We sell table games online and want a remote-controlled soccer robot, shaped like a player, to go with the goals, balls and remotes that we already stock. Robots are posted singly, and most of our returns so far are toys that arrive broken or that a child has pulled apart.

1. It drives, steers, dribbles and shoots our hollow ball (55 mm, 8 g) on tables and hard floors, at 0.25 m/s or more.
2. It is about 150 mm high, to suit the goals. With its arms down it stays within 135 mm across and 90 mm front to back, for the carton. It weighs at most 230 g.
3. Its head and arms take different poses and keep them while it drives. Its eyes light up, and it plays sounds.
4. It obeys our 38 kHz infrared remote from every side.
5. It runs on 3.7 V lithium, which our shipping papers cover, for one hour of play. It recharges within three hours from our 5 V Micro-USB lead.
6. It meets ASTM F963 for children over three. A brief 67 N pull on a hand or foot, in any direction, 30 N inward on the side of the head, or 50 N down on the head must not break it, bend it for good or free a part. The battery can be reached only with a tool.
7. In its carton it survives a 0.8 m drop onto a hard floor.
8. Our returns desk can change the battery, an arm or a complete drive with one small screwdriver.
9. We need 200,000 robots a year, at a factory cost of no more than 11 dollars each, without tooling.

## Design

**What the numbers ask for**

The driving load is small. The robot may weigh 230 g, so it presses on the floor with 2.3 N, and the ball adds almost nothing. The child is the hard load: 67 N is about thirty times the robot's weight, and a foot gives it a long lever. I size the drive for speed and the structure for the pull.

**Feet that roll**

Walking legs would look right. But in 90 mm of length I can hardly fit a stride over 25 mm, so 0.25 m/s would need ten steps a second. I make the player kneel instead, and hide one driven wheel in each lower leg. The two legs are pods about 27 mm wide that reach ahead of the pelvis. The ball nests between them, about 16 mm behind the toe tips, so it stays with the robot when it turns.

For the shot I weigh a kicker against a lunge. A kicker needs a third motor, another 17 g and its own gearing, and the 11 dollars speak against it. The robot therefore backs off and drives into the ball at full power. The price is a modest shot, since the ball leaves at about the robot's own speed.

Wheels alone would let it pitch. An acetal skid in each toe stands 48 mm ahead of the wheel axis. A roller 19 mm behind the axis hangs about 1.4 mm clear once the tyres are stretched on, so it takes no weight off the wheels and catches the robot when it rocks back.

**A motor that does not fit across**

A size 130 brushed motor is cheap and strong enough. With shaft and tail it is 34 mm long, so it cannot lie across a 27 mm pod. It lies lengthwise, and the drive must turn a corner. A worm would do that in one stage, but it wastes power and locks when a child pushes the robot. I use a pinion on a crown gear and two spur stages: 30/9 × 32/9 × 30/9 = 39.5 to 1.

At 9,100 rpm under load the wheel turns at 230 rpm. The tyre is 24.8 mm across when stretched on, which gives 0.30 m/s. The motor's 0.5 mN m becomes 0.5 × 39.5 × 0.73 = 14 mN m at the wheel, or 2.3 N from both tyres. If half of a 200 g robot rode on the toes at a friction of 0.3, they would drag with 0.3 N. At the current limit the wheel gets 27 mN m, and the last mesh carries 27 / 7.5 = 3.6 N, which is little for module 0.5 teeth 2.2 mm wide: with a form factor of 0.3, about 3.6 / (2.2 × 0.5 × 0.3) = 11 MPa at the root.

Gears, motor and axle sit in a two-part acetal case. Acetal lets the steel axle run in plain moulded bores, so no bearings are bought. The intermediate gears turn on 1.5 mm steel pins, which also align the halves. The crown gear and axle gear are nylon, and their mates acetal.

**Holding a leg on**

A sideways pull at the toe acts 37 mm ahead of the hip. The pod's shell has 1.5 mm walls, so I take the load into the gear case. Each hip has a bracket screwed through the pod into three bosses of that case. If the front screw works alone about the rear boss's far edge, it carries 67 × 45.5 / 14.5 = 210 N, or about 10 MPa of shear round 3.4 mm of full thread. One central screw would carry 67 × 45.5 / 8.5 = 360 N and let the leg turn.

The bracket's flange is trapped between the pelvis halves, whose sides are 2.5 mm thick and stiffened by shelves in front. The pelvis has a 26 mm rail on each side of its top, which the torso closes round.

**Joints that slip instead of breaking**

Motors in the arms would at least double the drives and spoil the cost. All nine joints of head and arms are set by hand. An O-ring of 1 mm cord, squeezed to 0.78 mm, holds each arm joint. The neck's ring is pressed only by two short pads, so that the head turns easily.

Once the arm is lifted clear of the leg, the shoulder swings without a stop, so a forward or rearward pull on the hand turns the arm into line instead of levering it off. A hanging arm must first ride out over the pod's domed side. An inward pull finds no such way out: it presses the arm on its lower stop, and would bend a 10 mm stub at the shoulder with up to 67 × 47.4 / 82 = 39 MPa, close to the yield of ABS. An upward pull on a raised arm, against the upper stop, has a lever of 55 mm and would give up to 67 × 55 / 82 = 45 MPa, just past it, unless the ball's flat face takes a share on the torso. The hollow stub is therefore 11 mm outside and 6.4 mm inside, which brings the two down to 67 × 47.4 / 116 = 27 MPa and 67 × 55 / 116 = 32 MPa. Along the arm the hand is the critical piece. It is an open ring, and 67 N bends it opposite the gap. With the bore set 0.6 mm toward the gap, the wall there is 3.3 mm and the stress about 25 MPa before the effect of curvature, which adds about a sixth. A concentric bore would leave 2.7 mm and about 36 MPa, too near the 42 MPa at which ABS yields. The shoulder's stub sees 67 × 8.65 / 116 = 5 MPa.

**Seams and tools**

At 200,000 a year every plastic piece is injection moulded. The shells are ABS for toughness and a good surface, nominally 1.3 to 1.8 mm thick apart from the pelvis's sides and the shoulders' stubs. Head, torso, pelvis and shoulders split into front and rear halves and are screwed from behind. The pods split lengthwise and are screwed from the inner side. Most posts and cored holes have 0.7 degrees of draft, most outer faces 1 degree or more, and edges where the mould halves shut on each other lean 3 degrees.

To save tools, one hand, hip bracket, toe, roller, wheel and set of gears serves both sides. The axles are cold headed from wire, which wastes less steel than turning 400,000 a year.

I join the shells with 2 mm cross-head tapping screws. Snap hooks would be cheaper, but the returns desk would break them.

**Seeing the remote, and the wiring**

A receiver behind the visor would be blind from the rear. I put it close under the top of the head, behind a black polycarbonate insert that passes infrared. The smoked visor covers six lamps on their own board.

The main board lies in the torso, with charger, controller and a double bridge that limits each motor to 0.51 A. The flat 600 mAh cell lies in the backpack, held by a foam pad on its door. The door's screw stays in the door.

Four leads pass through the neck, and a lug stops the head at 30 degrees each way so that they cannot wind up. Each motor comes with its leads, and its plug passes through a window in the hip bracket. The speaker's plug is of a smaller series, so it cannot be swapped with a motor's.

**Putting it together, and taking it apart**

Drives are built first, then pods, arms and head. The pelvis closes round the hip brackets. The back then lies open side up, takes board, legs, head and arms from above, is plugged in, and is closed by the chest and four screws. The cell goes in last.

For service the chest comes off and frees an arm. A drive comes out as a unit, after torso, pelvis and pod are opened. The gear case itself does not open without pulling off the pressed wheel, which I accept.

**Check against the brief**

1. Speed: met by calculation, 0.30 m/s at 3.7 V against the 0.25 asked; on a nearly empty cell, to be measured. Dribbling and shooting: to be tested; the shot is gentle.
2. Size: met, at 149 mm high, 78 mm long (limit 90) and about 116 mm across (limit 135) with the arms at their lower stops. Mass: estimated at 200 g, to be weighed.
3. Poses: to be tested for ring friction and wear. Lights and sound: met, with six lamps behind the visor and a 23 mm speaker in the pelvis.
4. Remote from every side: to be tested.
5. Supply of 3.7 V: met. Running time: 600 mAh at a mean 0.6 A is one hour with no reserve for an ageing cell, so to be tested; before release a larger cell, with room for it, or a lower mean current has to be worked out. Charging: 600 mAh at 0.3 A is two hours plus the tail, to be tested.
6. Pull along the arm: good on paper, to be tested. Forward or rearward on a hanging arm, past the leg: to be tested. Inward pull on a hand, against the arm's lower stop: 27 MPa in the shoulder's stub and up to 67 × 10.3 / 20.6 = 34 MPa in the wrist's hollow 6 mm peg, to be tested. Upward on a raised arm, against the upper stop: missed as yet. The stub bears it on paper, with 32 MPa, but at that stop the link's corner, on a lever of 8.1 mm, also presses on the ball's 1.5 mm wall with 67 × 47.4 / 8.1 = 390 N; whether the wall bears that has still to be worked out. Sideways at a toe: to be tested; I estimate up to 56 MPa in the acetal case, which yields at 65, and if the torso is held, the ends of the pelvis's shelves and rails just reach yield. Straight up or down at a toe: missed; I expect a small lasting set in case, bracket and pelvis. All three must become stronger round the hip, and the pelvis at the ends of its rails too, enough for the sideways pull with the torso held as well; the thicknesses have to be worked out, and will cost some grams and some room in the pelvis. Forward or rearward at a toe, ear and head loads: to be tested. Battery behind a screw: met. The rest of ASTM F963, such as sound level, heavy elements in plastics and paint, and heating of cell and motors: to be tested.
7. Carton drop: to be tested.
8. Service with one screwdriver: met for cell, arm and complete drive, behind 1, 4 and 14 screws with the same cross recess.
9. Volume: the processes suit it, but it isn't shown; mould cavities, cycle times and assembly time have to be worked out. Cost: not costed; two motors, hand-set joints, plain bores and shared tools serve it, but parts and labour must be priced against the 11 dollars before release.

The model that follows still has the present hips, rails and shoulder balls. Please don't release the robot until hips and rails are changed, the balls' wall is worked out, and all of them have held the 67 N pull. Running time and cost must be settled by then too.

design.py (build123d, millimetres) builds the pieces and their assembly, and ends with product, the parts list, where each made piece names the folder of its shop programs. Its other words: bodies: what moves as one, the first standing still; joins: how the copies of a body hold; joints: a tree, each at 0 in the pose drawn; holds_by: the pair that keeps a setting, or hand, or load; loose: taken away before the rest moves; stops: copies that meet at the end of a range; couples: gears, screws, belts and cables; rolls: how it runs on the floor; cables: drawn only; order: each copy with the way it comes from, and how far; show: about six seconds of the product at work; along: threaded on before the wire is fixed; beside: lies by the product; prop: only held or worked on; yearly: how many are made in a year; spec: the ratings, loads, sizes and flows of such a product; turn: leaves its place by turning; drives: what moves each axis. Part 1 of 3:

FILE: design.py
"""Remote-controlled soccer robot, 150 mm high. It faces -y; its left side is +x."""

import math
from functools import cache

from build123d import *


# Mouldings and their screws
WALL = 1.5
RIB = 1.2
DRAFT = 1.0
CORE_DRAFT = 0.7  # posts, ribs and cored holes
SHUT_OFF = 3  # the edges of openings at which the mould's halves shut on each other
STOP_RELIEF = 0.2  # what that lean opens a stop by at the seam; the link meets it at its edges
CORNER_R, ROOT_R = 0.75, 0.6  # inside corners between the shells' walls; at thinner walls and ribs
PILOT_D, CLEAR_D, HEAD_BORE_D = 1.6, 2.3, 4.4  # for 2 mm tapping screws
POST_D, TUBE_D, SEAT = 4.2, 6.4, 1.3  # screw post, the tube that meets it, the floor under the head
SPIGOT = 0.8  # each post enters its tube so far
PLAY = 0.15

# Helmet: a turned profile (radius, height), stretched a little from front to back
HELMET_R, HELMET_Z, JAW = 27.5, 120.5, [(26.8, 111), (23.2, 102.5), (15.5, 97), (0, 95)]  # a sphere above, fuller below
HELMET_STRETCH, SHELL = 1.04, 1.8  # SHELL: the wall of helmet and torso
CREASE_X, TEMPLE_RISE, TEMPLE_DROP = 16.3, 1.1, 2.2  # the temples lie a step below the band over the crown
VISOR = [(0, 109.2), (4.5, 108.6), (9, 107.3), (13.3, 106.5), (17.5, 107.6), (20.7, 111), (22.2, 116), (22, 121.3), (19.9, 126.3), (15.2, 129.6), (8.5, 131.3), (0, 131.9)]
BORDER_W, BORDER_H = 1.7, 0.6
INSERT_T, INSERT_LAP = 2.9, 1.3  # visor and crown: depth under the skin, overlap of their flanges
CROWN_LENGTH, CROWN_WIDTH, CROWN_END_R, CROWN_PROUD, CROWN_FOOT = 39, 17.6, 6, 0.7, 139.6
EAR_X, EAR_Z, EAR_D, EAR_H = 21.1, 117.3, 23.2, 8.8
EAR_FLANGE, EAR_LIPS = (25.6, 1.1), (108.5, 128.4)  # diameter and thickness; the edges of the two lips behind it
HELMET_SCREWS, HELMET_JOINT = [(15, 135.6), (-15, 135.6), (12, 102.3), (-12, 102.3)], 2
EYES = [(s * (9.4 + dx), z) for s in (1, -1) for dx, z in ((0, 119.8), (-2.7, 116.6), (2.7, 116.6))]
EYE_SCREWS, MASK_Y, EYE_BOARD_Y, BOARD_T = [(0, 135.5), (0, 104.5)], -16.4, -12.2, 1.2
MASK_SPAN, MASK_BACK = (106.9, 133), -13.2
EYE_SOCKET_AT, RECEIVER_SOCKET_AT = (0, 111), (0, 128)
RECEIVER_Z, RECEIVER_BODY, RECEIVER_LENS, RECEIVER_LEADS = 144.6, (5, 7, 2.8), 2, (8.5, -1.5)  # TSOP38238, close under the crown

# Neck
NECK_D, NECK_FLANGE_D, NECK_FOOT, DECK = 19, 23, 85.8, (87.3, 88.45)  # DECK: the torso's rib that the neck turns in
NECK_LUG, NECK_TURN = (4, 14), 30  # width and reach of the lug; degrees each way
NECK_GAP, NECK_PAD = 1.25, (3, 0.35)  # the neck's O-ring lies free but for two pads, so that 0.05 N m turns the head
RING_D, RING_SPAN, COLLAR_FLOOR = 32, (88.75, 96.4), 89.9
COLLAR = [(16.2, 0), (15.7, -12), (12, -19.2)]

# Torso: the seam's spline (across, up, fullness of the chest, fullness of the back)
TORSO_RIM = [(0, 43.5, 3.2, 4), (11, 43.5, 2.9, 4), (21.5, 50.5, 2.5, 3.6), (28.5, 62, 2.5, 3), (28, 78, 2.8, 2.8), (25, 93, 2.8, 3), (13, 95, 2.4, 3.4), (0, 95, 2.2, 3.5)]
TORSO_CROWN = {1: ((0, 61), (27, 25), 36.5), -1: ((0, 72), (27, 25), 19.5)}  # chest, back: crest, oval, depth
BIB, BIB_SINK = [(0, 84.4), (18.5, 87), (19, 100), (0, 100)], 1.6  # a sunken panel round the collar, which fades out toward the back
FLANK, FLANK_DEPTH = [(12.5, 48), (25.5, 64.6), (34, 63.4), (34, 48)], 0.7
HEM = {1: [(14, 49), (21, 56.2), (34, 56.6), (34, 49)], -1: [(-1, 40), (-1, 55.4), (34, 57), (34, 40)]}  # the lower edge at the sides
BUCKLE, GROOVE = [(8.6, 42), (4.8, 54.6)], 0.7
PACK_W, PACK_SPAN, PACK_Y = 36.6, (56.3, 88.5), 30.4
UPPER_SCREWS, UPPER_JOINT = [(18, 82.5), (-18, 82.5)], 6
LOWER_SCREWS, LOWER_JOINT = [(21.5, 66.5), (-21.5, 66.5)], 6
CELL, CELL_Y, CELL_Z = (30, 20, 10), 7.6, 65.5  # the pouch cell over its protection board lies flat, in a slot of the bay
BAY_HALF, BAY_Y, BAY_Z = (15.3, 10.3), 17.6, 68.9  # above the cell it has room for its leads and for a finger
CELL_PAD = (20, 8, 2)  # foam on the door, squeezed by 30 %
CELL_SOCKET, CELL_NOTCH = (8.5, 20), 7.6  # the middle of its mouth, which faces the door; the width of the way to it
DOOR_T, DOOR_SCREW, DOOR_CUP, TONGUE_W = 1.4, (0, 82.8), 1.7, 8
DOOR_TAB, NAIL_NOTCH = TUBE_D / 2 + 0.4, (4, 0.5)  # round the door's screw; the notch over that tab takes a fingernail and the door's gate vestige
CAPTIVE_L, CAPTIVE_NECK, CAPTIVE_HOLE_D = 8, (1.4, 4.6), 1.7  # the door's screw is necked behind its thread, and stays in the door
BOARD_Z, BOARD_W, BOARD_SPAN, BOARD_NOTCH, BOARD_SLOT = 81, 28.4, (-21, 28.6), (9.8, 18.6), (10.4, 5)
BOARD_RAIL_X, BOARD_KEEPER_Y, BOARD_FORK_X, BOARD_PLAY = 12.9, 13.5, 4, 0.15  # rails under it and a rib over it in the back; forks in the chest
SWITCH_X, SWITCH_Y, SWITCH_THROW, SWITCH_PITCH, SWITCH_LEGS = 9.5, 28.3, 2, 2.5, 4.6
SWITCH_PEGS, SWITCH_HOLE_D = [(-3.4, -1.8), (3.4, -1.8)], 0.9  # they take the finger's push off its solder
USB_X, USB_Y, USB_L, USB_LEGS, USB_HOLE_D = -9.5, 30.2, 5.6, [(-2.9, -3.6), (2.9, -3.6)], 1.1
SOCKETS = {"left motor": (9.4, -13), "right motor": (-9.4, -13), "speaker": (9.4, -5), "head": (-9.4, -3)}  # under the board
PLUG_H, PLUG_L, PLUG_PITCH, SOCKET_H, SIDE_SOCKET = 8, 6.85, 2, 6, (7.6, 4.5, 6.25)  # JST PH; side entry: depth, height, mouth to pins
ZH_PLUG_H, ZH_PLUG_L, ZH_PITCH, ZH_SOCKET, ZH_OFFSET = 5.6, 5, 1.5, (4.5, 3.5, 4.5), -0.45  # JST ZH for the speaker, so that its lead and a motor's can't be swapped
WIRE_D, CELL_WIRE_D, WIRE_BEND = 0.9, 1.1, 3.3  # 28 AWG, and 26 AWG for the cell

# Pelvis: the seam's spline (across, up, fullness of the front, fullness of the rear)
PELVIS_RIM = [(0, 17, 4.5, 5), (10, 17, 4.5, 5), (21, 17, 4, 5), (22, 30, 3.2, 4), (22, 45, 3, 3.4), (22, 60, 3, 3.4), (20, 71, 3.5, 4), (10, 72, 4.5, 5), (0, 72, 4.5, 5)]
PELVIS_CROWN = {1: ((0, 48), (22, 28), 27.5), -1: ((0, 44), (22, 28), 16)}
PELVIS_TOP, BELT_Z, ARCH_R, BELT_BEVEL = 58.5, 49, 9, [(23.2, 52.3), (20.2, 56)]
RAIL_X, RAIL_SPAN, RAIL_LAP, RAIL_L, RAIL_PLAY = 17.5, (58.2, 60), 1.5, {1: 18, -1: 8}, 0.1  # they carry the torso
LEDGE_X = 20.5  # the torso's ledges, which close round them, begin here
PANEL_W, PANEL_TOP, PANEL_DEPTH = 19, 28.8, 1.3
PELVIS_SCREWS, PELVIS_JOINT = [(14.5, 52.3), (-14.5, 52.3), (0, 23)], 8
HIP_SHELVES = [(PELVIS_SCREWS[-1][1], 11.9), (33, 11.9), (40.2, 4)]  # up, forward: they stiffen the hips' notches, and tie the lower post to both sides
SPEAKER_D, SPEAKER_Z, SPEAKER_Y, WAIST_HOLE_D = 23, 40, 13.6, 10
SPEAKER_RIM = 1.8  # its seat ends behind the hips' flanges
SPEAKER_TAG = (2, 8.5, 3.4)  # its two solder tags: across, up, height

# Arms. The shoulder's X points outward along its axis, from the middle of the ball
SHOULDER_AT, SHOULDER_TILT, SEAT_X, SEAT_D = (32.5, 0, 83.5), 15, -6.15, 26
BALL = [(14.1, 0), (13.1, 5.9), (9.5, 10.7), (5, 13.1), (0, 13.9)]  # radius, fore and aft
STUB_D, STUB_WALL, STUB_FLANGE_D, STUB_FLANGE_T = 11, 2.3, 15, 1.8
BAND_W, BAND_R, SLOT_END = 12, 14.2, 65  # the raised band round the ball; where the slot in it ends, in degrees above the axis
LIFT, BEND = (0, 60), (-10, 80)
LIFT_X, LINK_T, LINK_W, LINK_BACK, LINK_HEAD_R, LINK_L = 2.5, 7.2, 9, 5.2, 10.8, 21.2
PIVOT_D, PIVOT_HUB_D, ELBOW_D, ELBOW_PEG = 5, {1: 6.8, -1: 7.6}, 4, 2
FOREARM_RIM = [(0, -28, 3.2), (6.5, -26, 3), (9.5, -15, 2.9), (8.6, -4, 2.8), (6.6, 5.6, 2.6), (0, 6, 2.4)]
FOREARM_CROWN = {1: ((0, -17), (9, 14), 11.6), -1: ((0, -10), (9, 14), 7)}
WRIST_Z, GUARD_TIP, PLATE_RISE, PLATE_INSET, ELBOW_BEVEL = -15.9, -23.6, 0.6, 0.9, 1.2
FOREARM_WALL, FOREARM_SCREW, WRIST_D, WRIST_CORE_D, WRIST_FLOOR = 1.3, (0, -8.5), 6, 2.5, 1.6
HAND_Z, HAND_D, HAND_BORE, HAND_L, HAND_GAP, HAND_GAP_ANGLE = -26.2, 17.4, 12, 13, 3.4, 25
HAND_OFFSET = 0.6  # the bore lies toward the gap, so that the ring is thickest where a pull bends it
POSE = {1: (4, 15, 0), -1: (7, 5, 160)}
CORD, CORD_GAP, RUN = 1, 0.78, 0.2  # an O-ring squeezed into that gap holds each joint's setting; play of the pegs in their eyes

FOOTBALL_D, FOOTBALL_WALL, FOOTBALL_Y, RUN_UP = 55, 1, -125, 69
DRIBBLE, LUNGE = 50, 45

# Leg pods, drawn lying: X along the robot, Y up, Z outward from the seam
POD_X = 29.5
POD_RIM = [  # the seam's spline: along, up, fullness of the outer half, fullness of the inner half
    (-30, 2.5, 2.8, 3.4), (-15, 2.5, 2.7, 3.1), (5, 3, 2.5, 2.6), (20, 3.5, 2.3, 2.5), (32, 5.5, 2.2, 2.6),
    (35, 15, 2.1, 2.7), (28.5, 27.5, 2.1, 2.9), (16, 38, 2.1, 3), (2, 46.5, 2.2, 3.1), (-13.5, 49.5, 2.3, 3.2),
    (-27.5, 45, 2.4, 3.3), (-36, 33, 2.5, 3.4), (-42, 23, 2.6, 3.5), (-44.5, 11, 2.7, 3.6), (-40.5, 3, 2.7, 3.6)]
POD_CROWN = {1: ((-16, 16), (36, 20), 14), -1: ((-6, 24), (35, 21), 13)}  # outer, inner: crest, oval, height
COVER_EDGE = {  # where the orange cover meets the white shell
    1: [(-48, 32), (-41, 32), (-35.5, 31.6), (-31, 30.3), (-25.5, 26), (-19.5, 19.5), (-14, 15.3), (-5, 14.3), (5, 16.5), (16, 22), (27, 27), (38, 29)],
    -1: [(-48, 32), (-41, 32), (-35.5, 31.6), (-30, 28.8), (-26, 25), (-21, 20.3), (-14, 17.3), (-4, 16.7), (8, 18), (17, 22.3), (27, 27), (38, 29)]}
COVER_LEAN = 3  # degrees: draft of that edge
TOE_SCREW, HEEL_SCREW = (-37, 11.5), (26.2, 18.6)
COVER_SCREWS = [(-16, 41), (-4.5, 42)]
POD_PILOTS, COVER_PILOT = {TOE_SCREW: 8.5, HEEL_SCREW: 4.4}, 4.6  # the pilot holes in the outer halves end here, well under the skin
TOE_AT, TOE_D, TOE_W = (-40, 4.2), 8.4, 4
ROLLER_AT, ROLLER_D, ROLLER_W, ROLLER_PIN_D, ROLLER_L = (27, 6.8), 12, 4, 2, 8  # 0.8 off the floor, so that it never lifts the wheel
GUARD_D, GUARD_FOOT = 22, 3.2  # the fairing beside the wheel, and flat below, to cover this tyre's side

# Wheel drive, one in each pod: 130 motor, crown gear and two spur stages, 39.5 to 1
CASE_Z = -1  # the gear case's seam and the motor's axis, from the pod's seam
MODULE, BACKLASH, SHIFT, TOOTH_DEPTH = 0.5, 0.04, 0.4, 1.1  # contact ratio 1.35, and 1.16 with all play taken up
MOTOR_TEETH, CROWN_TEETH, CROWN_PINION_TEETH, IDLER_TEETH, IDLER_PINION_TEETH, AXLE_TEETH = 9, 30, 9, 32, 9, 30
AXLE_AT, WHEEL_D, HUB_D, WHEEL_W, WHEEL_Z = (8, 12), 24, 19, 3.5, 5.2
TYRE_STRETCH, WELL_GAP = 1, 1  # on the diameter; all round the stretched tyre
KNURL_FIT, PINION_FIT, GEAR_PLAY = 0.05, 0.03, 0.1  # on the diameter, which a knurl raises by 0.15
IDLER_ANGLE, CROWN_ANGLE, MOTOR_ANGLE = 59, 149, 193
CROWN_BACK, CROWN_ROOT, CROWN_TIP, CROWN_RING = -4.1, -3.05, -2, (7.35, 8.25)
IDLER_FACE, AXLE_GEAR_FACE = (-1.45, 0.55), (0.85, 3.05)
CASE_ROOM, CASE_WALL = {1: 3.2, -1: 4.45}, 1.1
AXLE_D, AXLE_END_D, AXLE_L, AXLE_CHAMFER = 2, 1.7, 15, 0.3  # the wheel's knurl, on the thin end, passes its bearing freely
PIN_D, PIN_L, PIN_Z = 1.5, 12, -8.15
PIN_L_TOLERANCE, PIN_END_ROOM = 0.1, 0.2  # the pins lie between blind holes: they are bought cut to length, and leave room for the case to shut
MOTOR_D, MOTOR_FLATS, MOTOR_L, MOTOR_NOSE, MOTOR_TAIL, MOTOR_SHAFT = 20, 15, 25, (6, 1.6), (10, 2), (2, 7)  # size 130, with a short shaft
SHAFT_FLAT = 0.7  # from the axis
MOTOR_TAG = (23, 3, 1.3)  # the two solder tags on the inner flat: from the face, off the axis, height
MOTOR_FACE, PINION_SPAN, TAG_NOTCH = 11.7, (5, 8.7), 29  # from the crown gear's pin
STRAP_SPAN = {1: (16.2, 27.2), -1: (10.25, 38.1)}  # over the motor; in the inner half it is a whole trough, shut at both ends, which carries the toe
TROUGH_STEP = (34.6, -7.15)  # its floor ends here, clear of the pod's wall; its sides run on at this height, and its end wall 1 mm deeper
PINION_HUB = (5, 1.1)  # diameter and length
GATE_POCKET = (2.6, 0.5)  # diameter and depth; round each pin, for what is left of its gear's ring gate
CASE_SCREWS = [(-3.1, 9.3), (-11.5, 35)]
CASE_SINK, EAR_T = 1.3, {1: 1, -1: 2}  # how deep the heads of those screws lie; the ears on the pod's posts

# Hips: three screws in a triangle
HIP_AT, HIP_NECK, HIP_CORNER, HIP_FLANGE = (0, 29.5), (19, 15.4), 3.5, 2
HIP_HOLES = [(s * (HIP_NECK[0] / 2 - HIP_CORNER), HIP_NECK[1] / 2 - HIP_CORNER) for s in (-1, 1)] + [(0, HIP_CORNER - HIP_NECK[1] / 2)]
HIP_SCREWS = [(HIP_AT[0] + x, HIP_AT[1] + y) for x, y in HIP_HOLES]
HIP_WINDOW, HIP_WINDOW_UP = (5.3, 6.5), 2.4  # the plug of the ready-wired motor passes through
HIP_X, HIP_BOSS_X, HIP_BOSS_D, HIP_WEB, HIP_WEB_T = 16, 17.5, 5, 3, 2.6  # the pelvis's side; the gear case's bosses, and the height and thickness of the webs between them
HIP_WALL, HIP_FLANGE_T, HIP_SINK = 2.5, 2.2, 1.7  # the pelvis's sides, which taper along the arches; the bracket's flange, and the recess for its screws' heads


# ---------------------------------------------------------------- shapes that several pieces use

UPRIGHT = (Align.CENTER, Align.CENTER, Align.MIN)
HANGING = (Align.CENTER, Align.CENTER, Align.MAX)


def polar(radius, angle, about=(0, 0)):
    return about[0] + radius * math.cos(math.radians(angle)), about[1] + radius * math.sin(math.radians(angle))


def slope(angle):
    return math.tan(math.radians(angle))


def peg(at, z0, z1, d, draft=CORE_DRAFT, on=Plane.XY):
    """A pin or hole that is d across at z0, and widens by its draft toward z1."""
    foot = Plane(on.from_local_coords((*at, z0)), x_dir=on.x_dir, z_dir=on.z_dir * math.copysign(1, z1 - z0))
    length = abs(z1 - z0)
    return Solid.make_cone(d / 2, d / 2 + length * slope(draft), length, foot) if draft else Solid.make_cylinder(d / 2, length, foot)


def outline(points, radius=0):
    """A flat polygon with round corners: one radius, or one for each corner."""
    face = Face(Wire.make_polygon([(*p, 0) for p in points]))
    for p, r in zip(points, radius if isinstance(radius, list) else [radius] * len(points)):
        if r:
            face = face.fillet_2d(r, [face.vertices().sort_by_distance((*p, 0))[0]])
    return face


def rectangle(x0, x1, y0, y1, radius=0):
    return outline([(x0, y0), (x1, y0), (x1, y1), (x0, y1)], radius)


def prism(face, z0, z1, draft=0, on=Plane.XY):
    """The face at z0, extruded to z1; it narrows by its draft."""
    way = on.z_dir * (z1 - z0)
    foot = face.moved(on.offset(z0).location)
    foot = foot if foot.normal_at().dot(way) > 0 else -foot
    return Solid.extrude_taper(foot, foot.normal_at() * way.length, draft) if draft else Solid.extrude(foot, way)


def turned(points, axis=Axis.Z, radius=0):
    """A body of revolution from (radius, place along the axis)."""
    return Solid.revolve(outline(points, radius).moved(Plane.XZ.location), 360, Axis.Z).moved(Plane(axis.position, z_dir=axis.direction).location)


def rounded_end(body, way, radius):
    """The body with round edges at its face that lies furthest that way."""
    return body.fillet(radius, body.faces().sort_by(Axis((0, 0, 0), way))[-1].edges())


def sharp_edges(body):
    """The edges at which two faces meet at more than 45 degrees."""
    faces = [(face, face.edges()) for face in body.faces()]
    normals = [(edge, [face.normal_at(edge @ 0.5) for face, rim in faces if edge in rim]) for edge in body.edges()]
    return [edge for edge, pair in normals if pair[0].get_angle(pair[-1]) > 45]


def both_sides(half):
    """A symmetric outline from its +x half, which starts and ends on the middle line."""
    return half + [(-x, *rest) for x, *rest in half[-2:0:-1]]


def mirrored_corners(half):
    """A symmetric polygon from its corners on the +x side."""
    return half + [(-x, y) for x, y in half[::-1]]


def on_spline(controls, u):
    k, t = math.floor(u), u % 1
    weights = ((1 - t) ** 3, 3 * t**3 - 6 * t**2 + 4, -3 * t**3 + 3 * t**2 + 3 * t + 1, t**3)
    return [sum(w * controls[(k + i - 1) % len(controls)][c] for i, w in enumerate(weights)) / 6 for c in range(3)]


def dome(rim, crest, oval, height, grow, side, on=Plane.XY):
    """One sculpted half, lofted from its seam up to its crest through sections that shrink and turn into an oval.
    rim: the seam's spline controls (x, y, fullness), anticlockwise; fullness 2 is elliptic, 4 nearly square.
    grow: offset of the whole surface; side: 1 or -1, the side of the seam on which it lies."""
    mean = sum(p[2] for p in rim) / len(rim)

    def spot(u, t):
        x, y, n = on_spline(rim, u)
        reach = Vector(x - crest[0], y - crest[1])
        way, n = reach.normalized(), mean + (n - mean) * math.cos(t)
        near = 1 / math.hypot(way.X / oval[0], way.Y / oval[1])
        out, up = (v * (abs(math.cos(t)) ** n + abs(math.sin(t)) ** n) ** (-1 / n) for v in (math.cos(t), math.sin(t)))
        return Vector(*crest, height * up) + way * out * (near + (reach.length - near) * out - height * up * slope(1.5))

    sections, count = [], 3 * len(rim)
    for angle in (0, 7, 15, 23, 31, 38, 45, 52, 59, 67, 75, 83, 89):
        points, t = [], math.radians(angle)
        for u in (k / 3 for k in range(count)):
            normal = (spot(u + 0.001, t) - spot(u - 0.001, t)).cross(spot(u, t + 0.001) - spot(u, t - 0.001)).normalized()
            p = spot(u, t) + normal * grow
            points.append(on.from_local_coords((p.X, p.Y, side * {0: 0, 89: height + grow}.get(angle, p.Z))))
        sections.append(Wire([Edge.make_spline(points, periodic=True, parameters=list(range(count + 1)))]))
    return Solid.make_loft(sections)


def tube_holes(at, z, side, on=Plane.XY, socket=True):
    """Counterbore, clearance hole and chamfered socket of a screw tube that meets its post at z and lies on that side of it."""
    holes = [peg(at, z + side * SEAT, z + side * 45, HEAD_BORE_D, on=on), peg(at, z - side, z + side * 2 * SEAT, CLEAR_D, 0, on)]
    r = POST_D / 2 + PLAY
    mouth = [(0, 0), (r, 0), (r + 0.01, SPIGOT - 0.35), (r + 0.4, SPIGOT + 0.04), (0, SPIGOT + 0.04)]
    return holes + [turned(mouth, Axis(on.from_local_coords((*at, z)), on.z_dir * -side))] * socket


def pilot_hole(at, z0, z1, on=Plane.XY):
    """The cored hole for a tapping screw, with a lead-in at z0."""
    way, r, depth = math.copysign(1, z1 - z0), PILOT_D / 2, abs(z1 - z0)
    profile = [(0, -0.2), (r + 0.45, -0.2), (r + 0.05, 0.3), (r + 0.05 - depth * slope(CORE_DRAFT), depth), (0, depth)]
    return turned(profile, Axis(on.from_local_coords((*at, z0)), on.z_dir * way))


# ---------------------------------------------------------------- leg pods

IDLER_AT = polar(MODULE * (AXLE_TEETH + IDLER_PINION_TEETH) / 2, IDLER_ANGLE, AXLE_AT)
CROWN_AT = polar(MODULE * (IDLER_TEETH + CROWN_PINION_TEETH) / 2, CROWN_ANGLE, IDLER_AT)
MOTOR_LINE = Plane((*CROWN_AT, 0), x_dir=(*polar(1, MOTOR_ANGLE), 0), z_dir=(0, 0, 1))
POST_END = CASE_Z - EAR_T[-1]  # the pod's posts pass through the gear case's ears
WHEEL_ROOM = CASE_Z + WHEEL_Z + WHEEL_W + 0.5
SEAM_GAP = 0.06


@cache
def pod_body(half, grow=0.0):
    """The outer (1) or inner (-1) half of the left pod."""
    return dome([(x, y, outer if half > 0 else inner) for x, y, outer, inner in POD_RIM], *POD_CROWN[half], grow, half)


def above_cover_edge(half, lift):
    points = [(x, y + lift, -half) for x, y in COVER_EDGE[half]]
    corners = [points[-1], (points[-1][0], 60, -half), (points[0][0], 60, -half), points[0]]
    face = Face(Wire([Edge.make_spline(points), *Wire.make_polygon(corners, close=False).edges()]))
    return Solid.extrude(face, (0, -20 * slope(COVER_LEAN), 20 * half))


def floor_openings(half):
    """Where toe, roller and wheel or gear case come through the pod's floor."""
    wide, deep = (WHEEL_D + TYRE_STRETCH + 2 * WELL_GAP, WHEEL_ROOM) if half > 0 else (gear_tip(AXLE_TEETH) * 2 + 4.2, CASE_Z - CASE_ROOM[-1] - CASE_WALL - 0.3)
    return [peg(TOE_AT, half * (TOE_W / 2 + PLAY), -half, TOE_D + 2 * PLAY, SHUT_OFF),
            peg(ROLLER_AT, half * (ROLLER_W / 2 + 0.4), -half, ROLLER_D + 1, SHUT_OFF),
            peg(AXLE_AT, deep, -half, wide, SHUT_OFF)]


@cache
def pod_shell(half):
    """A white half of the left pod. The outer one has the posts and the wheel's fairing, the inner one the screw tubes."""
    shoulders = {TOE_SCREW: TOE_W / 2, HEEL_SCREW: CASE_Z + EAR_T[1]}
    with BuildPart() as room:
        add(pod_body(half, -WALL))
        add([peg(at, z if half > 0 else POST_END, half * 20, TUBE_D) for at, z in shoulders.items()], mode=Mode.SUBTRACT)
        add(peg(ROLLER_AT, half, half * 20, POST_D), mode=Mode.SUBTRACT)
    with BuildPart() as shell:
        add(pod_body(half))
        add(turned([(0, 1), (POST_D / 2 + 0.2, 1), (POST_D / 2 + 0.1, ROLLER_L / 2 + 1.3), (0, ROLLER_L / 2 + 1.3)], Axis((*ROLLER_AT, 0), (0, 0, half)), [0, 0, 1, 0]))
        if half > 0:
            add(turned([(0, WHEEL_ROOM - 1), (GUARD_D / 2 + 0.2, WHEEL_ROOM - 1), (GUARD_D / 2, WHEEL_ROOM + WALL), (0, WHEEL_ROOM + WALL)],
                       Axis((*AXLE_AT, 0), (0, 0, 1)), [0, 0, 1, 0])
                & prism(rectangle(-10, 26, GUARD_FOOT, 9.2), 0, 20, DRAFT))
        add(room.part, mode=Mode.SUBTRACT)
        add(above_cover_edge(half, -SEAM_GAP), mode=Mode.SUBTRACT)
        add(floor_openings(half), mode=Mode.SUBTRACT)
        add(peg(ROLLER_AT, half * (ROLLER_L / 2 + 0.3), half, ROLLER_PIN_D + 0.2), mode=Mode.SUBTRACT)
        for at, z in shoulders.items():
            if half > 0:
                add(peg(at, POST_END, z + 1, POST_D))
                add(pilot_hole(at, POST_END, POD_PILOTS[at]), mode=Mode.SUBTRACT)
            else:
                add(tube_holes(at, POST_END, -1, socket=False), mode=Mode.SUBTRACT)
    return shell.part


def hip_neck(grow):
    x, y = (size / 2 + grow for size in HIP_NECK)
    return rectangle(-x, x, -y, y, HIP_CORNER + grow)


def hip_holes():
    """For the three screws and the motor's plug, about the middle of the hip."""
    x, y = (size / 2 for size in HIP_WINDOW)
    return [*(peg(at, -17, -11, CLEAR_D) for at in HIP_HOLES), prism(rectangle(-x, x, HIP_WINDOW_UP - y, HIP_WINDOW_UP + y, 0.5), -11, -17, CORE_DRAFT)]


def hip_recess(grow=0.0):
    """Inside the cover's pad; it locates the gear case's bosses."""
    return prism(hip_neck(HIP_BOSS_D / 2 + 0.2 - HIP_CORNER + grow).moved(Pos(*HIP_AT)), -6.5, HIP_BOSS_X - POD_X - grow, CORE_DRAFT)


@cache
def pod_cover(half):
    """An orange half of the left pod. The inner one has the pad that is screwed between hip bracket and gear case."""
    with BuildPart() as room:
        add(pod_body(half, -WALL))
        if half > 0:
            add([peg(at, 0, 20, POST_D) for at in COVER_SCREWS], mode=Mode.SUBTRACT)
        else:
            add([peg(at, 0, -20, TUBE_D) for at in COVER_SCREWS], mode=Mode.SUBTRACT)
    with BuildPart() as cover:
        add(pod_body(half))
        if half < 0:
            add(prism(hip_neck(1.3).moved(Pos(*HIP_AT)), -8, HIP_X + 0.05 - POD_X, 3))
        add(room.part, mode=Mode.SUBTRACT)
        add(above_cover_edge(half, SEAM_GAP), mode=Mode.INTERSECT)
        for at in COVER_SCREWS:
            if half > 0:
                add(peg(at, -SPIGOT, 0, POST_D - 2 * SPIGOT * slope(CORE_DRAFT)))
                add(pilot_hole(at, -SPIGOT, COVER_PILOT), mode=Mode.SUBTRACT)
            else:
                add(tube_holes(at, -SPIGOT, -1), mode=Mode.SUBTRACT)
        if half < 0:
            add([hip_recess(), *(hole.moved(Pos(*HIP_AT)) for hole in hip_holes())], mode=Mode.SUBTRACT)
    return cover.part


def mirrored(piece, about=Plane.XY):
    with BuildPart() as other:
        add(piece.mirror(about))
    return other.part


def make_left_pod_outer():
    return pod_shell(1)


def make_left_pod_inner():
    return pod_shell(-1)


def make_right_pod_outer():
    return mirrored(pod_shell(1))


def make_right_pod_inner():
    return mirrored(pod_shell(-1))


def make_left_cover_outer():
    return pod_cover(1)


def make_left_cover_inner():
    return pod_cover(-1)


def make_right_cover_outer():
    return mirrored(pod_cover(1))


def make_right_cover_inner():
    return mirrored(pod_cover(-1))


TOE_REACH = math.dist(TOE_AT, TOE_SCREW)
TOE_ANGLE = math.degrees(math.atan2(TOE_SCREW[1] - TOE_AT[1], TOE_SCREW[0] - TOE_AT[0]))


def make_toe():
    """The skid at the pod's tip; its eye is clamped on the front post."""
    with BuildPart() as toe:
        Cylinder(TOE_D / 2, TOE_W)
        fillet(toe.edges().filter_by(GeomType.CIRCLE), TOE_W / 2 - 0.2)
        with BuildSketch():
            with Locations((TOE_REACH, 0)):
                Circle(TUBE_D / 2)
            with Locations((TOE_REACH / 2, 0)):
                Rectangle(TOE_REACH, POST_D)
            with Locations((TOE_REACH, 0)):
                Circle(POST_D / 2 + PLAY, mode=Mode.SUBTRACT)
        extrude(amount=TOE_W / 2)
    return toe.part


def make_heel_roller():
    """The support roller under the heel, with its own pins"""
    r, w, pin, end = ROLLER_D / 2, ROLLER_W / 2, ROLLER_PIN_D / 2, ROLLER_L / 2
    half = [(r, 0), (r - 0.3, w), (r - 1.5, w), (r - 1.7, 0.7), (pin + 1, 0.7), (pin + 0.8, w + 0.2), (pin, w + 0.2), (pin, end - 0.3), (pin - 0.3, end), (0, end)]
    with BuildPart() as roller:
        with BuildSketch(Plane.XZ):
            Polygon(*[(x, -z) for x, z in half[:0:-1]], *half, align=None)
        revolve(axis=Axis.Z)
    return roller.part


HIP_FLANGE_Z = HIP_X - HIP_WALL - 0.25 - POD_X
HIP_BACK = HIP_FLANGE_Z - HIP_FLANGE_T
HIP_SEAT = HIP_BACK + HIP_SINK


def make_hip_bracket():
    """Screwed to the pod; the pelvis closes round its neck, behind which its flange catches"""
    with BuildPart() as bracket:
        add(prism(hip_neck(0), HIP_FLANGE_Z, HIP_X + 0.05 - POD_X, CORE_DRAFT))
        add(prism(hip_neck(HIP_FLANGE), HIP_BACK, HIP_FLANGE_Z, CORE_DRAFT))
        chamfer(bracket.faces().filter_by(Plane.XY).sort_by(Axis.Z)[1].outer_wire().edges(), 0.4)
        add(prism(hip_neck(HEAD_BORE_D / 2 - HIP_CORNER), HIP_BACK, HIP_SEAT, DRAFT), mode=Mode.SUBTRACT)
        add(hip_holes(), mode=Mode.SUBTRACT)
    return bracket.part


# ---------------------------------------------------------------- wheel drive; Z from the gear case's seam

def gear_tip(teeth):
    """Pinions are shifted out and wheels in; the pinions' tips are shortened a little, to keep a land."""
    return MODULE * (teeth / 2 + (0.9 + SHIFT if teeth < 12 else 1 - SHIFT))


def half_tooth(teeth, radius):
    """Half the angle, in radians, that an involute tooth of 20 degrees takes up at that radius."""
    def involute(a):
        return math.tan(a) - a
    pressure = math.radians(20)
    thick = MODULE * (math.pi / 2 + 2 * (SHIFT if teeth < 12 else -SHIFT) * math.tan(pressure)) - BACKLASH
    return thick / (MODULE * teeth) + involute(pressure) - involute(math.acos(min(MODULE * teeth / 2 * math.cos(pressure) / radius, 1)))


def spur_teeth(teeth):
    """A gear's outline, with a tooth on +X."""
    tip = gear_tip(teeth)
    root = tip - TOOTH_DEPTH
    start = max(root, MODULE * teeth / 2 * math.cos(math.radians(20)))
    edges, pitch = [], 360 / teeth
    for k in range(teeth):
        def at(radius, flank, turn=k * pitch):
            return (*polar(radius, turn + flank * math.degrees(half_tooth(teeth, radius))), 0)
        for flank in (-1, 1):
            edges.append(Edge.make_three_point_arc(*(at(r, flank) for r in (start, (start + tip) / 2, tip))))
            if start > root:
                edges.append(Edge.make_line(at(root, flank), at(start, flank)))
        edges.append(Edge.make_three_point_arc(at(tip, -1), at(tip, 0), at(tip, 1)))
        edges.append(Edge.make_three_point_arc(at(root, 1), at(root, 0, (k + 0.5) * pitch), at(root, -1, (k + 1) * pitch)))
    return Face(Wire(edges))


def crown_tooth():
    """A face tooth on +X: at each radius it is the rack that the motor's pinion rolls on there."""
    sections = []
    for radius in (CROWN_RING[0], sum(CROWN_RING) / 2, CROWN_RING[1]):
        rolling = radius * MOTOR_TEETH / CROWN_TEETH
        flank = math.tan(math.acos(MODULE * MOTOR_TEETH / 2 * math.cos(math.radians(20)) / rolling))
        thick = math.pi * radius / CROWN_TEETH - rolling * half_tooth(MOTOR_TEETH, rolling) - BACKLASH
        foot, top = (thick - (z + rolling) * flank for z in (CROWN_ROOT, CROWN_TIP))
        sections.append(Wire.make_polygon([(radius, -foot, CROWN_ROOT), (radius, foot, CROWN_ROOT), (radius, top, CROWN_TIP), (radius, -top, CROWN_TIP)]))
    return Solid.make_loft(sections)


GEAR_BORE, GEAR_HUB, CROWN_THRUST_D = PIN_D + GEAR_PLAY, 3.2, 4.4
GEAR_ENDS = (PLAY - CASE_ROOM[-1], CASE_ROOM[1] - PLAY)


def make_motor_pinion():
    """Driven by the flat of the shaft, so that a light press holds it; its hub takes the strain of pressing on."""
    face, bore = PINION_SPAN[1] - PINION_SPAN[0], (MOTOR_SHAFT[0] - PINION_FIT) / 2
    end = face + PINION_HUB[1]
    with BuildPart() as pinion:
        add(prism(spur_teeth(MOTOR_TEETH), 0, face))
        add(peg((0, 0), face, end, PINION_HUB[0], 0))
        with BuildSketch():
            Circle(bore)
            add(rectangle(SHAFT_FLAT, 2, -2, 2), mode=Mode.SUBTRACT)
        extrude(amount=end, mode=Mode.SUBTRACT)
        add(turned([(0, end - 0.6), (bore - 0.35, end - 0.6), (bore + 0.25, end), (0, end)]), mode=Mode.SUBTRACT)
    return pinion.part


def make_crown_gear():
    with BuildPart() as gear:
        add(peg((0, 0), CROWN_BACK, CROWN_ROOT, 2 * CROWN_RING[1] + 0.1, 0))
        with PolarLocations(0, CROWN_TEETH):
            add(crown_tooth())
        add(prism(spur_teeth(CROWN_PINION_TEETH), CROWN_ROOT, IDLER_FACE[1] + PLAY))
        add([peg((0, 0), *GEAR_ENDS, GEAR_HUB, 0), peg((0, 0), GEAR_ENDS[0], CROWN_BACK, CROWN_THRUST_D, 0)])
        Cylinder(GEAR_BORE / 2, 20, mode=Mode.SUBTRACT)
    return gear.part


def make_idler_gear():
    with BuildPart() as gear:
        add(prism(spur_teeth(IDLER_TEETH), *IDLER_FACE))
        add(prism(spur_teeth(IDLER_PINION_TEETH), IDLER_FACE[1], GEAR_ENDS[1]))
        add(peg((0, 0), GEAR_ENDS[0], IDLER_FACE[0], GEAR_HUB, 0))
        Cylinder(GEAR_BORE / 2, 20, mode=Mode.SUBTRACT)
    return gear.part


def make_axle_gear():
    low, high = AXLE_GEAR_FACE
    bore = (AXLE_D - KNURL_FIT) / 2
    with BuildPart() as gear:
        add(prism(spur_teeth(AXLE_TEETH), low, high))
        add(turned([(0, low), (bore, low), (bore, high - 0.2), (bore + 0.2, high), (0, high)]), mode=Mode.SUBTRACT)
    return gear.part


AXLE_KNURLS = [AXLE_GEAR_FACE, (WHEEL_Z + 0.3, WHEEL_Z + WHEEL_W - 0.4)]
AXLE_START = WHEEL_Z + WHEEL_W - AXLE_L
BEARING_END = {1: WHEEL_Z - 0.2, -1: AXLE_START}
AXLE_PROFILE = [(0, AXLE_START), (AXLE_D / 2 - AXLE_CHAMFER, AXLE_START), (AXLE_D / 2, AXLE_START + AXLE_CHAMFER), (AXLE_D / 2, BEARING_END[1]), (AXLE_END_D / 2, WHEEL_Z),
                (AXLE_END_D / 2, WHEEL_Z + WHEEL_W - AXLE_CHAMFER), (AXLE_END_D / 2 - AXLE_CHAMFER, WHEEL_Z + WHEEL_W), (0, WHEEL_Z + WHEEL_W)]


def make_axle():
    """Knurled under the gear and under the wheel."""
    with BuildPart() as axle:
        with BuildSketch(Plane.XZ):
            Polygon(*AXLE_PROFILE, align=None)
        revolve(axis=Axis.Z)
    return axle.part


def make_wheel():
    r, bore, z0, z1 = HUB_D / 2, (AXLE_END_D - KNURL_FIT) / 2, WHEEL_Z, WHEEL_Z + WHEEL_W
    with BuildPart() as wheel:
        with BuildSketch(Plane.XZ):
            Polygon((bore + 0.25, z0), (r + 1, z0), (r + 0.9, z0 + 0.9), (r, z0 + 0.9), (r, z1 - 0.3), (r - 0.3, z1), (r - 1.2, z1),
                    (r - 1.3, z0 + 1.2), (2.4, z0 + 1.2), (2.3, z1), (bore, z1), (bore, z0 + 0.25), align=None)
        revolve(axis=Axis.Z)
    return wheel.part


def make_tyre():
    """Drawn as moulded. Stretched onto the wheel, against its flange, it is 0.8 larger."""
    r, seat, step, z0, z1 = WHEEL_D / 2, (HUB_D - TYRE_STRETCH) / 2, HUB_D / 2 + 1.1, WHEEL_Z, WHEEL_Z + WHEEL_W
    with BuildPart() as tyre:
        with BuildSketch(Plane.XZ):
            add(outline([(step, z0), (r, z0), (r, z1), (seat, z1), (seat, z0 + 0.9), (step, z0 + 0.9)], [0, 0.6, 0.6, 0, 0, 0]))
        revolve(axis=Axis.Z)
    return tyre.part


def motor_can(grow, start, end):
    """The motor's section, lying along X."""
    can = peg((0, 0), start, end, MOTOR_D + 2 * grow, 0, Plane.YZ)
    return can & prism(rectangle(start - 1, end + 1, -MOTOR_D, MOTOR_D), -MOTOR_FLATS / 2 - grow, MOTOR_FLATS / 2 + grow)


def along_motor(x, y):
    return tuple(MOTOR_LINE.from_local_coords((x, y, 0)))[:2]


def motor_room(half):
    """What the motor takes out of a half of the gear case."""
    end = MOTOR_FACE + MOTOR_L
    can = motor_can(0.05, MOTOR_FACE - 2, end + 2) & prism(rectangle(MOTOR_FACE - 0.15, end + 0.15, -15, 15), 0, half * 10, CORE_DRAFT)
    ends = [peg((0, 0), MOTOR_FACE - 2, MOTOR_FACE + 1, MOTOR_NOSE[0] + 0.1, 0, Plane.YZ), peg((0, 0), end - 1, end + MOTOR_TAIL[1] + 0.3, MOTOR_TAIL[0] + 0.3, 0, Plane.YZ)]
    return [shape.moved(MOTOR_LINE.location) for shape in (can, *ends)]


def gear_room(half, grow):
    """Three round chambers and the channel for the motor's pinion. In the inner half, which carries the pod, their corners are round."""
    depth = half * (CASE_ROOM[half] + grow)
    chambers = [peg(at, depth, 0, 2 * (radius + 0.35 + grow), DRAFT)
                for at, radius in ((AXLE_AT, gear_tip(AXLE_TEETH)), (IDLER_AT, gear_tip(IDLER_TEETH)), (CROWN_AT, CROWN_RING[1]))]
    end, corner = (MOTOR_FACE - 1.4 + grow, 0) if half > 0 else (MOTOR_FACE - 1.4 + 2 * grow, 1 + grow)
    rooms = [*chambers, prism(rectangle(0, end, -8.2 - grow, 8.2 + grow, corner), 0, depth, DRAFT, MOTOR_LINE)]
    return rooms if half > 0 else [rounded_end(room, (0, 0, -1), ROOT_R + grow) for room in rooms]


def hip_web(start, stop, floor):
    """A web that stands on the outside of the inner half's floor, with a radius at its root."""
    line, length = Plane(start, x_dir=Vector(stop) - Vector(start), z_dir=(0, 0, 1)), math.dist(start, stop)
    root, tip = HIP_WEB_T / 2, floor - HIP_WEB
    half = [(HIP_WEB_T, 0), (HIP_WEB_T, floor + 0.02), (root, floor + 0.02), (root - HIP_WEB * slope(DRAFT), tip)]
    section = outline(mirrored_corners(half), [0, 0, ROOT_R, 0, 0, ROOT_R, 0, 0])
    return (prism(section, -1, length + 1, on=Plane.YZ) & prism(rectangle(0, length, -root - ROOT_R, root + ROOT_R), 0, tip - 1, DRAFT)).moved(line.location)


@cache
def gear_case(half):
    """The outer (1) or inner (-1) half of the left gear case."""
    top, end, rail = half * (CASE_ROOM[half] + CASE_WALL), MOTOR_FACE + MOTOR_L, MOTOR_D / 2 + 1.3
    with BuildPart() as case:
        add(gear_room(half, CASE_WALL))
        add(prism(rectangle(MOTOR_FACE - 1.5, end + 1.4, -rail, rail, 0.8), 0, top, DRAFT, MOTOR_LINE))
        add((motor_can(CASE_WALL, 0, end + 2) & prism(rectangle(*STRAP_SPAN[half], -15, 15), 0, half * 10, DRAFT)).moved(MOTOR_LINE.location))
        add(prism(rectangle(end + 0.5, end + 2.9, 5.6, rail - 1, 0.5), 0, top - half * 0.3, DRAFT, MOTOR_LINE))  # a gusset behind the toe's ear
        for at, toward in zip(CASE_SCREWS, (1, -1)):  # screw bosses, each on a web
            add(prism(rectangle(at[0] - 2.4, at[0] + 2.4, *sorted((at[1] - toward * 2.4, at[1] + toward * 8)), 2.3), 0, top + CASE_SINK if half < 0 else top + 0.3, DRAFT))
        with BuildSketch():  # the ears that the pod's posts pass through
            for at, root in ((TOE_SCREW, Vector(along_motor(end - 1, 7.5))), (HEEL_SCREW, Vector(IDLER_AT))):
                reach = Vector(at) - root
                with Locations(Vector(at) - reach / 2):
                    SlotCenterToCenter(reach.length, TUBE_D, rotation=math.degrees(math.atan2(reach.Y, reach.X)))
            add(outline([TOE_SCREW, (TOE_SCREW[0], TOE_SCREW[1] - TUBE_D / 2), along_motor(end, rail - 0.3), along_motor(end, 5)]))
            with Locations(TOE_SCREW, HEEL_SCREW):
                Circle(POST_D / 2 + PLAY, mode=Mode.SUBTRACT)
        extrude(amount=half * EAR_T[half])
        if half < 0:
            add([peg(at, HIP_BOSS_X - POD_X - CASE_Z, 0, HIP_BOSS_D) for at in HIP_SCREWS])
            front, rear, low = HIP_SCREWS  # webs from boss to boss, and on to the trough and the gears' chambers, spread the hip's load
            for start, stop in ((front, rear), (rear, low), (low, front), (front, along_motor(MOTOR_FACE + 5, -7.8)), (low, along_motor(MOTOR_FACE + 1, 6.2)),
                                (low, along_motor(MOTOR_FACE + 1, -0.5)), (low, (low[0] + 1.5, AXLE_AT[1])), (rear, (rear[0] + 8, IDLER_AT[1] + 4))):
                add(hip_web(start, stop, top))
            add(prism(rectangle(TAG_NOTCH, end, -5, 5, 1), -10, -5, DRAFT, MOTOR_LINE), mode=Mode.SUBTRACT)
            add(prism(rectangle(TROUGH_STEP[0], end + 2, -rail, rail), -10, TROUGH_STEP[1], DRAFT, MOTOR_LINE), mode=Mode.SUBTRACT)
            add(prism(rectangle(end + 0.05, end + 1.4, -3.5, 6), 0, TROUGH_STEP[1] - 1, DRAFT, MOTOR_LINE))  # the end wall bridges the motor's tail
        add(peg(AXLE_AT, BEARING_END[half], half * CASE_ROOM[half], AXLE_D + 2.4))
        add([peg(at, PIN_Z + PIN_L * (half > 0) + half, half * CASE_ROOM[half], PIN_D + 2.2)
             for at in (IDLER_AT, CROWN_AT)])  # blind bosses keep the pins in, however tight they sit
        add(gear_room(half, 0), mode=Mode.SUBTRACT)
        add(motor_room(half), mode=Mode.SUBTRACT)
        bore = (AXLE_D + GEAR_PLAY) / 2
        add(turned([(0, CASE_ROOM[half]), (bore + 0.2, CASE_ROOM[half]), (bore, CASE_ROOM[half] + 0.2), (bore, 10), (0, 10)], Axis((*AXLE_AT, 0), (0, 0, half))), mode=Mode.SUBTRACT)
        if half > 0:
            add([peg(at, 0, PIN_Z + PIN_L + PIN_END_ROOM, PIN_D + 0.05, 0) for at in (IDLER_AT, CROWN_AT)], mode=Mode.SUBTRACT)
            add([pilot_hole(at, 0, top + 1) for at in CASE_SCREWS], mode=Mode.SUBTRACT)
        else:
            add(peg(polar(CROWN_RING[0] - 0.3, MOTOR_ANGLE, CROWN_AT), CROWN_BACK - 0.08, top + 0.5, 2.4, 0))  # a pad behind the crown gear's mesh takes its thrust
            add([peg(at, 0, PIN_Z, PIN_D - 0.03, 0) for at in (IDLER_AT, CROWN_AT)], mode=Mode.SUBTRACT)
            add([peg(at, -CASE_ROOM[-1] - GATE_POCKET[1], 0, GATE_POCKET[0]) for at in (IDLER_AT, CROWN_AT)], mode=Mode.SUBTRACT)
            add([*(peg(at, 0.5, top, CLEAR_D) for at in CASE_SCREWS), *(peg(at, top + CASE_SINK, top - 1, HEAD_BORE_D) for at in CASE_SCREWS)], mode=Mode.SUBTRACT)
            add([pilot_hole(at, HIP_BOSS_X - POD_X - CASE_Z, -CASE_ROOM[-1] - 0.9) for at in HIP_SCREWS], mode=Mode.SUBTRACT)
    return case.part


def make_left_gear_case_outer():
    return gear_case(1)


def make_left_gear_case_inner():
    return gear_case(-1)


def make_right_gear_case_outer():
    return mirrored(gear_case(1))


def make_right_gear_case_inner():
    return mirrored(gear_case(-1))


def make_motor():
    """Brushed motor, size 130, lying along X with its face at 0 and its shaft toward -X."""
    with BuildPart() as motor:
        add(motor_can(0, 0, MOTOR_L))
        add([peg((0, 0), -MOTOR_NOSE[1], 0, MOTOR_NOSE[0], 0, Plane.YZ), peg((0, 0), MOTOR_L, MOTOR_L + MOTOR_TAIL[1], MOTOR_TAIL[0], 0, Plane.YZ)])
        with Locations((MOTOR_TAG[0], 0, -MOTOR_FLATS / 2)), GridLocations(0, 2 * MOTOR_TAG[1], 1, 2):
            Box(0.4, 1.8, MOTOR_TAG[2], align=HANGING)
        add(peg((0, 0), -MOTOR_NOSE[1], MOTOR_L, MOTOR_SHAFT[0] + 0.06, 0, Plane.YZ), mode=Mode.SUBTRACT)
        add(peg((0, 0), 3, MOTOR_L - 5, 13.4, 0, Plane.YZ), mode=Mode.SUBTRACT)
    return motor.part


def make_motor_rotor():
    with BuildPart() as rotor:
        add(peg((0, 0), -MOTOR_SHAFT[1], MOTOR_L - 0.2, MOTOR_SHAFT[0], 0, Plane.YZ))
        chamfer(rotor.faces().sort_by(Axis.X)[0].edges(), AXLE_CHAMFER)
        add(prism(rectangle(-MOTOR_SHAFT[1], -MOTOR_NOSE[1] - 0.1, -2, 2), SHAFT_FLAT, 2), mode=Mode.SUBTRACT)
        add(peg((0, 0), 3.2, MOTOR_L - 5.2, 12.6, 0, Plane.YZ))
    return rotor.part


def make_gear_pin():
    """ISO 2338 dowel."""
    with BuildPart() as pin:
        Cylinder(PIN_D / 2, PIN_L, align=UPRIGHT)
        chamfer(pin.edges().filter_by(GeomType.CIRCLE), 0.15)
    return pin.part

# ---------------------------------------------------------------- head; side 1 is the front half, -1 the rear

FRONT = Plane.XZ  # across, up, forward


def offset_points(curve, grow, places):
    """Points that lie so far to the right of a flat curve."""
    return [curve @ u + (curve % u).cross(Vector(0, 0, 1)) * grow for u in places]


def offset_profile(points, ends, grow):
    """A turned body's half section: an open spline through the points, with its ends on the origin's axes."""
    curve = Edge.make_spline([(*p, 0) for p in points], tangents=ends, scale=False)
    points = offset_points(curve, grow, [k / 14 for k in range(15)])
    return Edge.make_spline([(points[0].X, curve.position_at(0).Y if ends[0][1] else points[0].Y, 0), *points[1:]], tangents=ends, scale=False)


def stretched(body):
    return body.transform_geometry(Matrix([[1, 0, 0, 0], [0, HELMET_STRETCH, 0, 0], [0, 0, 1, 0]]))


@cache
def helmet_body(grow=0.0, side=1):
    """Turned from the side that is not used, so that the front (1) or rear (-1) half is one smooth face."""
    points = [*JAW[::-1], *(polar(HELMET_R, angle, (0, HELMET_Z)) for angle in range(0, 91, 18))]
    curve = offset_profile(points, [(1, 0, 0), (-1, 0, 0)], grow)
    return stretched(Solid.revolve(Face(Wire([curve, Edge.make_line(curve @ 1, curve @ 0)])).moved(Rot(0, 0, side * 90) * FRONT.location), 360, Axis.Z))


def skull(grow):
    """The helmet's upper part alone."""
    return stretched(Solid.make_sphere(HELMET_R + grow, Plane((0, 0, HELMET_Z), x_dir=(0, 0, -1), z_dir=(1, 0, 0))))


def visor_window(grow, wider=0.0):
    """The visor's outline as a prism that narrows forward; wider: more in height alone."""
    curve, middle = Edge.make_spline([(*p, 0) for p in both_sides(VISOR)], periodic=True), (VISOR[0][1] + VISOR[-1][1]) / 2
    sections = []
    for forward in (12, 32):
        points = offset_points(curve, grow - (forward - 22) * slope(1.5), [k / 40 for k in range(40)])
        sections.append(Wire([Edge.make_spline([(p.X, -forward, p.Y + wider * (p.Y - middle) / (VISOR[-1][1] - middle)) for p in points],
                                               periodic=True, parameters=list(range(41)))]))
    return Solid.make_loft(sections, ruled=True)


def crown_window(grow, wider=0.0):
    """The crown insert's outline, four arcs, as an upright prism; wider: more across alone."""
    half, r, centre = CROWN_WIDTH / 2 + grow + wider, CROWN_END_R + grow, CROWN_LENGTH / 2 - CROWN_END_R
    flank = r + (centre**2 + (half - r) ** 2) / (2 * (half - r))
    x, y = polar(r, math.degrees(math.asin(centre / (flank - r))), (0, centre))
    arcs = [Edge.make_three_point_arc(*((s * px, s * py, 0) for px, py in points)) for s in (1, -1)
            for points in (((x, -y), (half, 0), (x, y)), ((x, y), (0, centre + r), (-x, y)))]
    return prism(Face(Wire(arcs)), CROWN_FOOT - 2, 165, DRAFT)


def ear_holes():
    return [peg((0, EAR_Z), s * EAR_X, s * 45, EAR_D + 2 * PLAY, 0, Plane.YZ) for s in (1, -1)]


def neck_body(inset=0.0):
    """The helmet's neck, whose groove turns in the torso's deck"""
    r, flange, lean = NECK_D / 2, NECK_FLANGE_D / 2, 0.08
    low, high = DECK[0] - PLAY, DECK[1] + NECK_GAP
    if inset:
        return turned([(0, NECK_FOOT - 2), (r - inset, NECK_FOOT - 2), (r - inset, high + inset), (flange - inset, high + inset + 1), (flange - inset, 100), (0, 100)])
    return turned([(0, NECK_FOOT - 0.4), (flange, NECK_FOOT), (flange, low - lean), (r, low), (r, high), (flange, high + lean), (flange, 98), (0, 98)])


def far_half(side):
    return prism(rectangle(-60, 60, -40, 170), 0, -side * 60, on=FRONT)


def rib(x0, x1, z0, z1, start, end, on=FRONT):
    """A rib that has that section at start, and thickens by its draft toward the wall at end."""
    more = abs(end - start) * slope(CORE_DRAFT)
    return prism(rectangle(min(x0, x1) - more, max(x0, x1) + more, z0 - more, z1 + more), end, start, CORE_DRAFT, on)


def ear_ledges(side):
    """Behind each ear's flange a lip that stands on the jaw, and above it a web from the wall with a lip on each side of the flange"""
    (flange, thick), back = EAR_FLANGE, EAR_X - PLAY - 0.1
    web = EAR_Z + flange / 2 + 0.35
    spans = [(back - RIB, back, 99, EAR_LIPS[0]), (back - RIB, back, EAR_LIPS[1], web + RIB / 2),
             (EAR_X + thick + 0.2, 26, web - 1.1, web + RIB / 2), (back - RIB - 0.3, 28, web, web + RIB)]
    return [[rib(s * x0, s * x1, z0, z1, -side * 0.5, side * 22) for s in (1, -1)] for x0, x1, z0, z1 in spans]


def helmet_half(side):
    with BuildPart() as temples:
        for s in (1, -1):
            add(prism(outline([(s * (CREASE_X + 0.05), side), (s * (CREASE_X - 1.5), -side * 30), (s * 30, -side * 30), (s * 30, side)]), 131, 150))
        add(helmet_body(TEMPLE_RISE, side).moved(Pos(0, 0, -TEMPLE_DROP)), mode=Mode.SUBTRACT)
    with BuildPart() as room:
        add([helmet_body(-SHELL, side), neck_body(WALL)])
        add(far_half(side).moved(Pos(0, side * 0.25, 0)), mode=Mode.SUBTRACT)
        add([peg(at, HELMET_JOINT + (SPIGOT if side < 0 else 0), side * 35, POST_D if side > 0 else TUBE_D, on=FRONT) for at in HELMET_SCREWS], mode=Mode.SUBTRACT)
        add([rib(s * 8.2, s * (11.5 if side > 0 else 14.6), CROWN_FOOT - 0.2 - RIB, CROWN_FOOT - 0.2, 3.1 if side > 0 else 0.5, side * 20) for s in (1, -1)], mode=Mode.SUBTRACT)
        for pair in ear_ledges(side):
            add(pair, mode=Mode.SUBTRACT)
        if side > 0:
            add([peg(at, -MASK_Y, 35, POST_D, on=FRONT) for at in EYE_SCREWS], mode=Mode.SUBTRACT)
    with BuildPart() as helmet:
        add(helmet_body(0, side))
        add(far_half(side).moved(Pos(0, side * 0.75, 0)), mode=Mode.SUBTRACT)
        add(temples.part, mode=Mode.SUBTRACT)
        add(neck_body())
        (wide, drop), shoulder = NECK_PAD, DECK[1] + NECK_GAP  # the ramped pad that presses the O-ring
        pad = outline(mirrored_corners([(wide / 2, shoulder - drop), (wide / 2 + 1.5, shoulder + 0.2)]))
        add(prism(pad, side * (NECK_D / 2 - 1), side * (NECK_FLANGE_D / 2 - 0.5), on=FRONT))
        if side > 0:
            add(helmet_body(BORDER_H) & visor_window(BORDER_W))
            flank = [(NECK_LUG[0] / 2, -NECK_LUG[1]), (NECK_LUG[0] / 2 + 4.5 * slope(NECK_TURN), 4.5 - NECK_LUG[1])]
            add(prism(outline(mirrored_corners(flank)), NECK_FOOT + 0.05, DECK[0] - 0.25))
        add(room.part, mode=Mode.SUBTRACT)
        add([far_half(side), crown_window(0.1), *ear_holes()], mode=Mode.SUBTRACT)
        if side > 0:
            add(visor_window(0.1), mode=Mode.SUBTRACT)
            add([pilot_hole(at, HELMET_JOINT, HELMET_JOINT + 11, FRONT) for at in HELMET_SCREWS], mode=Mode.SUBTRACT)
            add([pilot_hole(at, -MASK_Y, -MASK_Y + 5.3, FRONT) for at in EYE_SCREWS], mode=Mode.SUBTRACT)
        else:
            add([peg(at, HELMET_JOINT + SPIGOT, -1, TUBE_D, on=FRONT) for at in HELMET_SCREWS])
            for at in HELMET_SCREWS:
                add(tube_holes(at, HELMET_JOINT, -1, FRONT), mode=Mode.SUBTRACT)
    return helmet.part


def make_helmet_front():
    return helmet_half(1)


def make_helmet_rear():
    return helmet_half(-1)


VISOR_BACK = 14.2


def make_visor():
    with BuildPart() as visor:
        add(helmet_body(0.15) & visor_window(0))
        add(helmet_body(-SHELL - 0.1) & visor_window(-1.5, 1.5 + INSERT_LAP))
        add(helmet_body(-INSERT_T), mode=Mode.SUBTRACT)
        add(far_half(1).moved(Pos(0, -VISOR_BACK, 0)), mode=Mode.SUBTRACT)
    return visor.part


def make_crown():
    """The infrared window. Its flanges lie under the helmet, its feet on the helmet's ribs."""
    with BuildPart() as crown:
        add(skull(CROWN_PROUD) & crown_window(0))
        add(skull(-SHELL - 0.1) & crown_window(-1, 1 + INSERT_LAP))
        add(skull(-INSERT_T), mode=Mode.SUBTRACT)
        add(skull(CROWN_PROUD - SHELL) & crown_window(-WALL), mode=Mode.SUBTRACT)
        add([rib(s * 8.3, s * 9.3, -4.4, 4.4, CROWN_FOOT, 143.85, Plane.XY) for s in (1, -1)])
        split(bisect_by=Plane.XY.offset(CROWN_FOOT))
        half, saddle = RECEIVER_BODY[0] / 2 + 0.08, (RECEIVER_LENS + 0.1, RECEIVER_LENS + 2.1)  # the receiver is glued into a saddle behind its lens
        add([rib(s * half, s * (half + 1), *saddle, RECEIVER_Z - 2.2, RECEIVER_Z + 2.6, Plane.XY) for s in (1, -1)])
        add(rib(-half - 0.5, half + 0.5, saddle[0] + 0.2, saddle[1] - 0.2, RECEIVER_Z, RECEIVER_Z + 2.7, Plane.XY))
    return crown.part
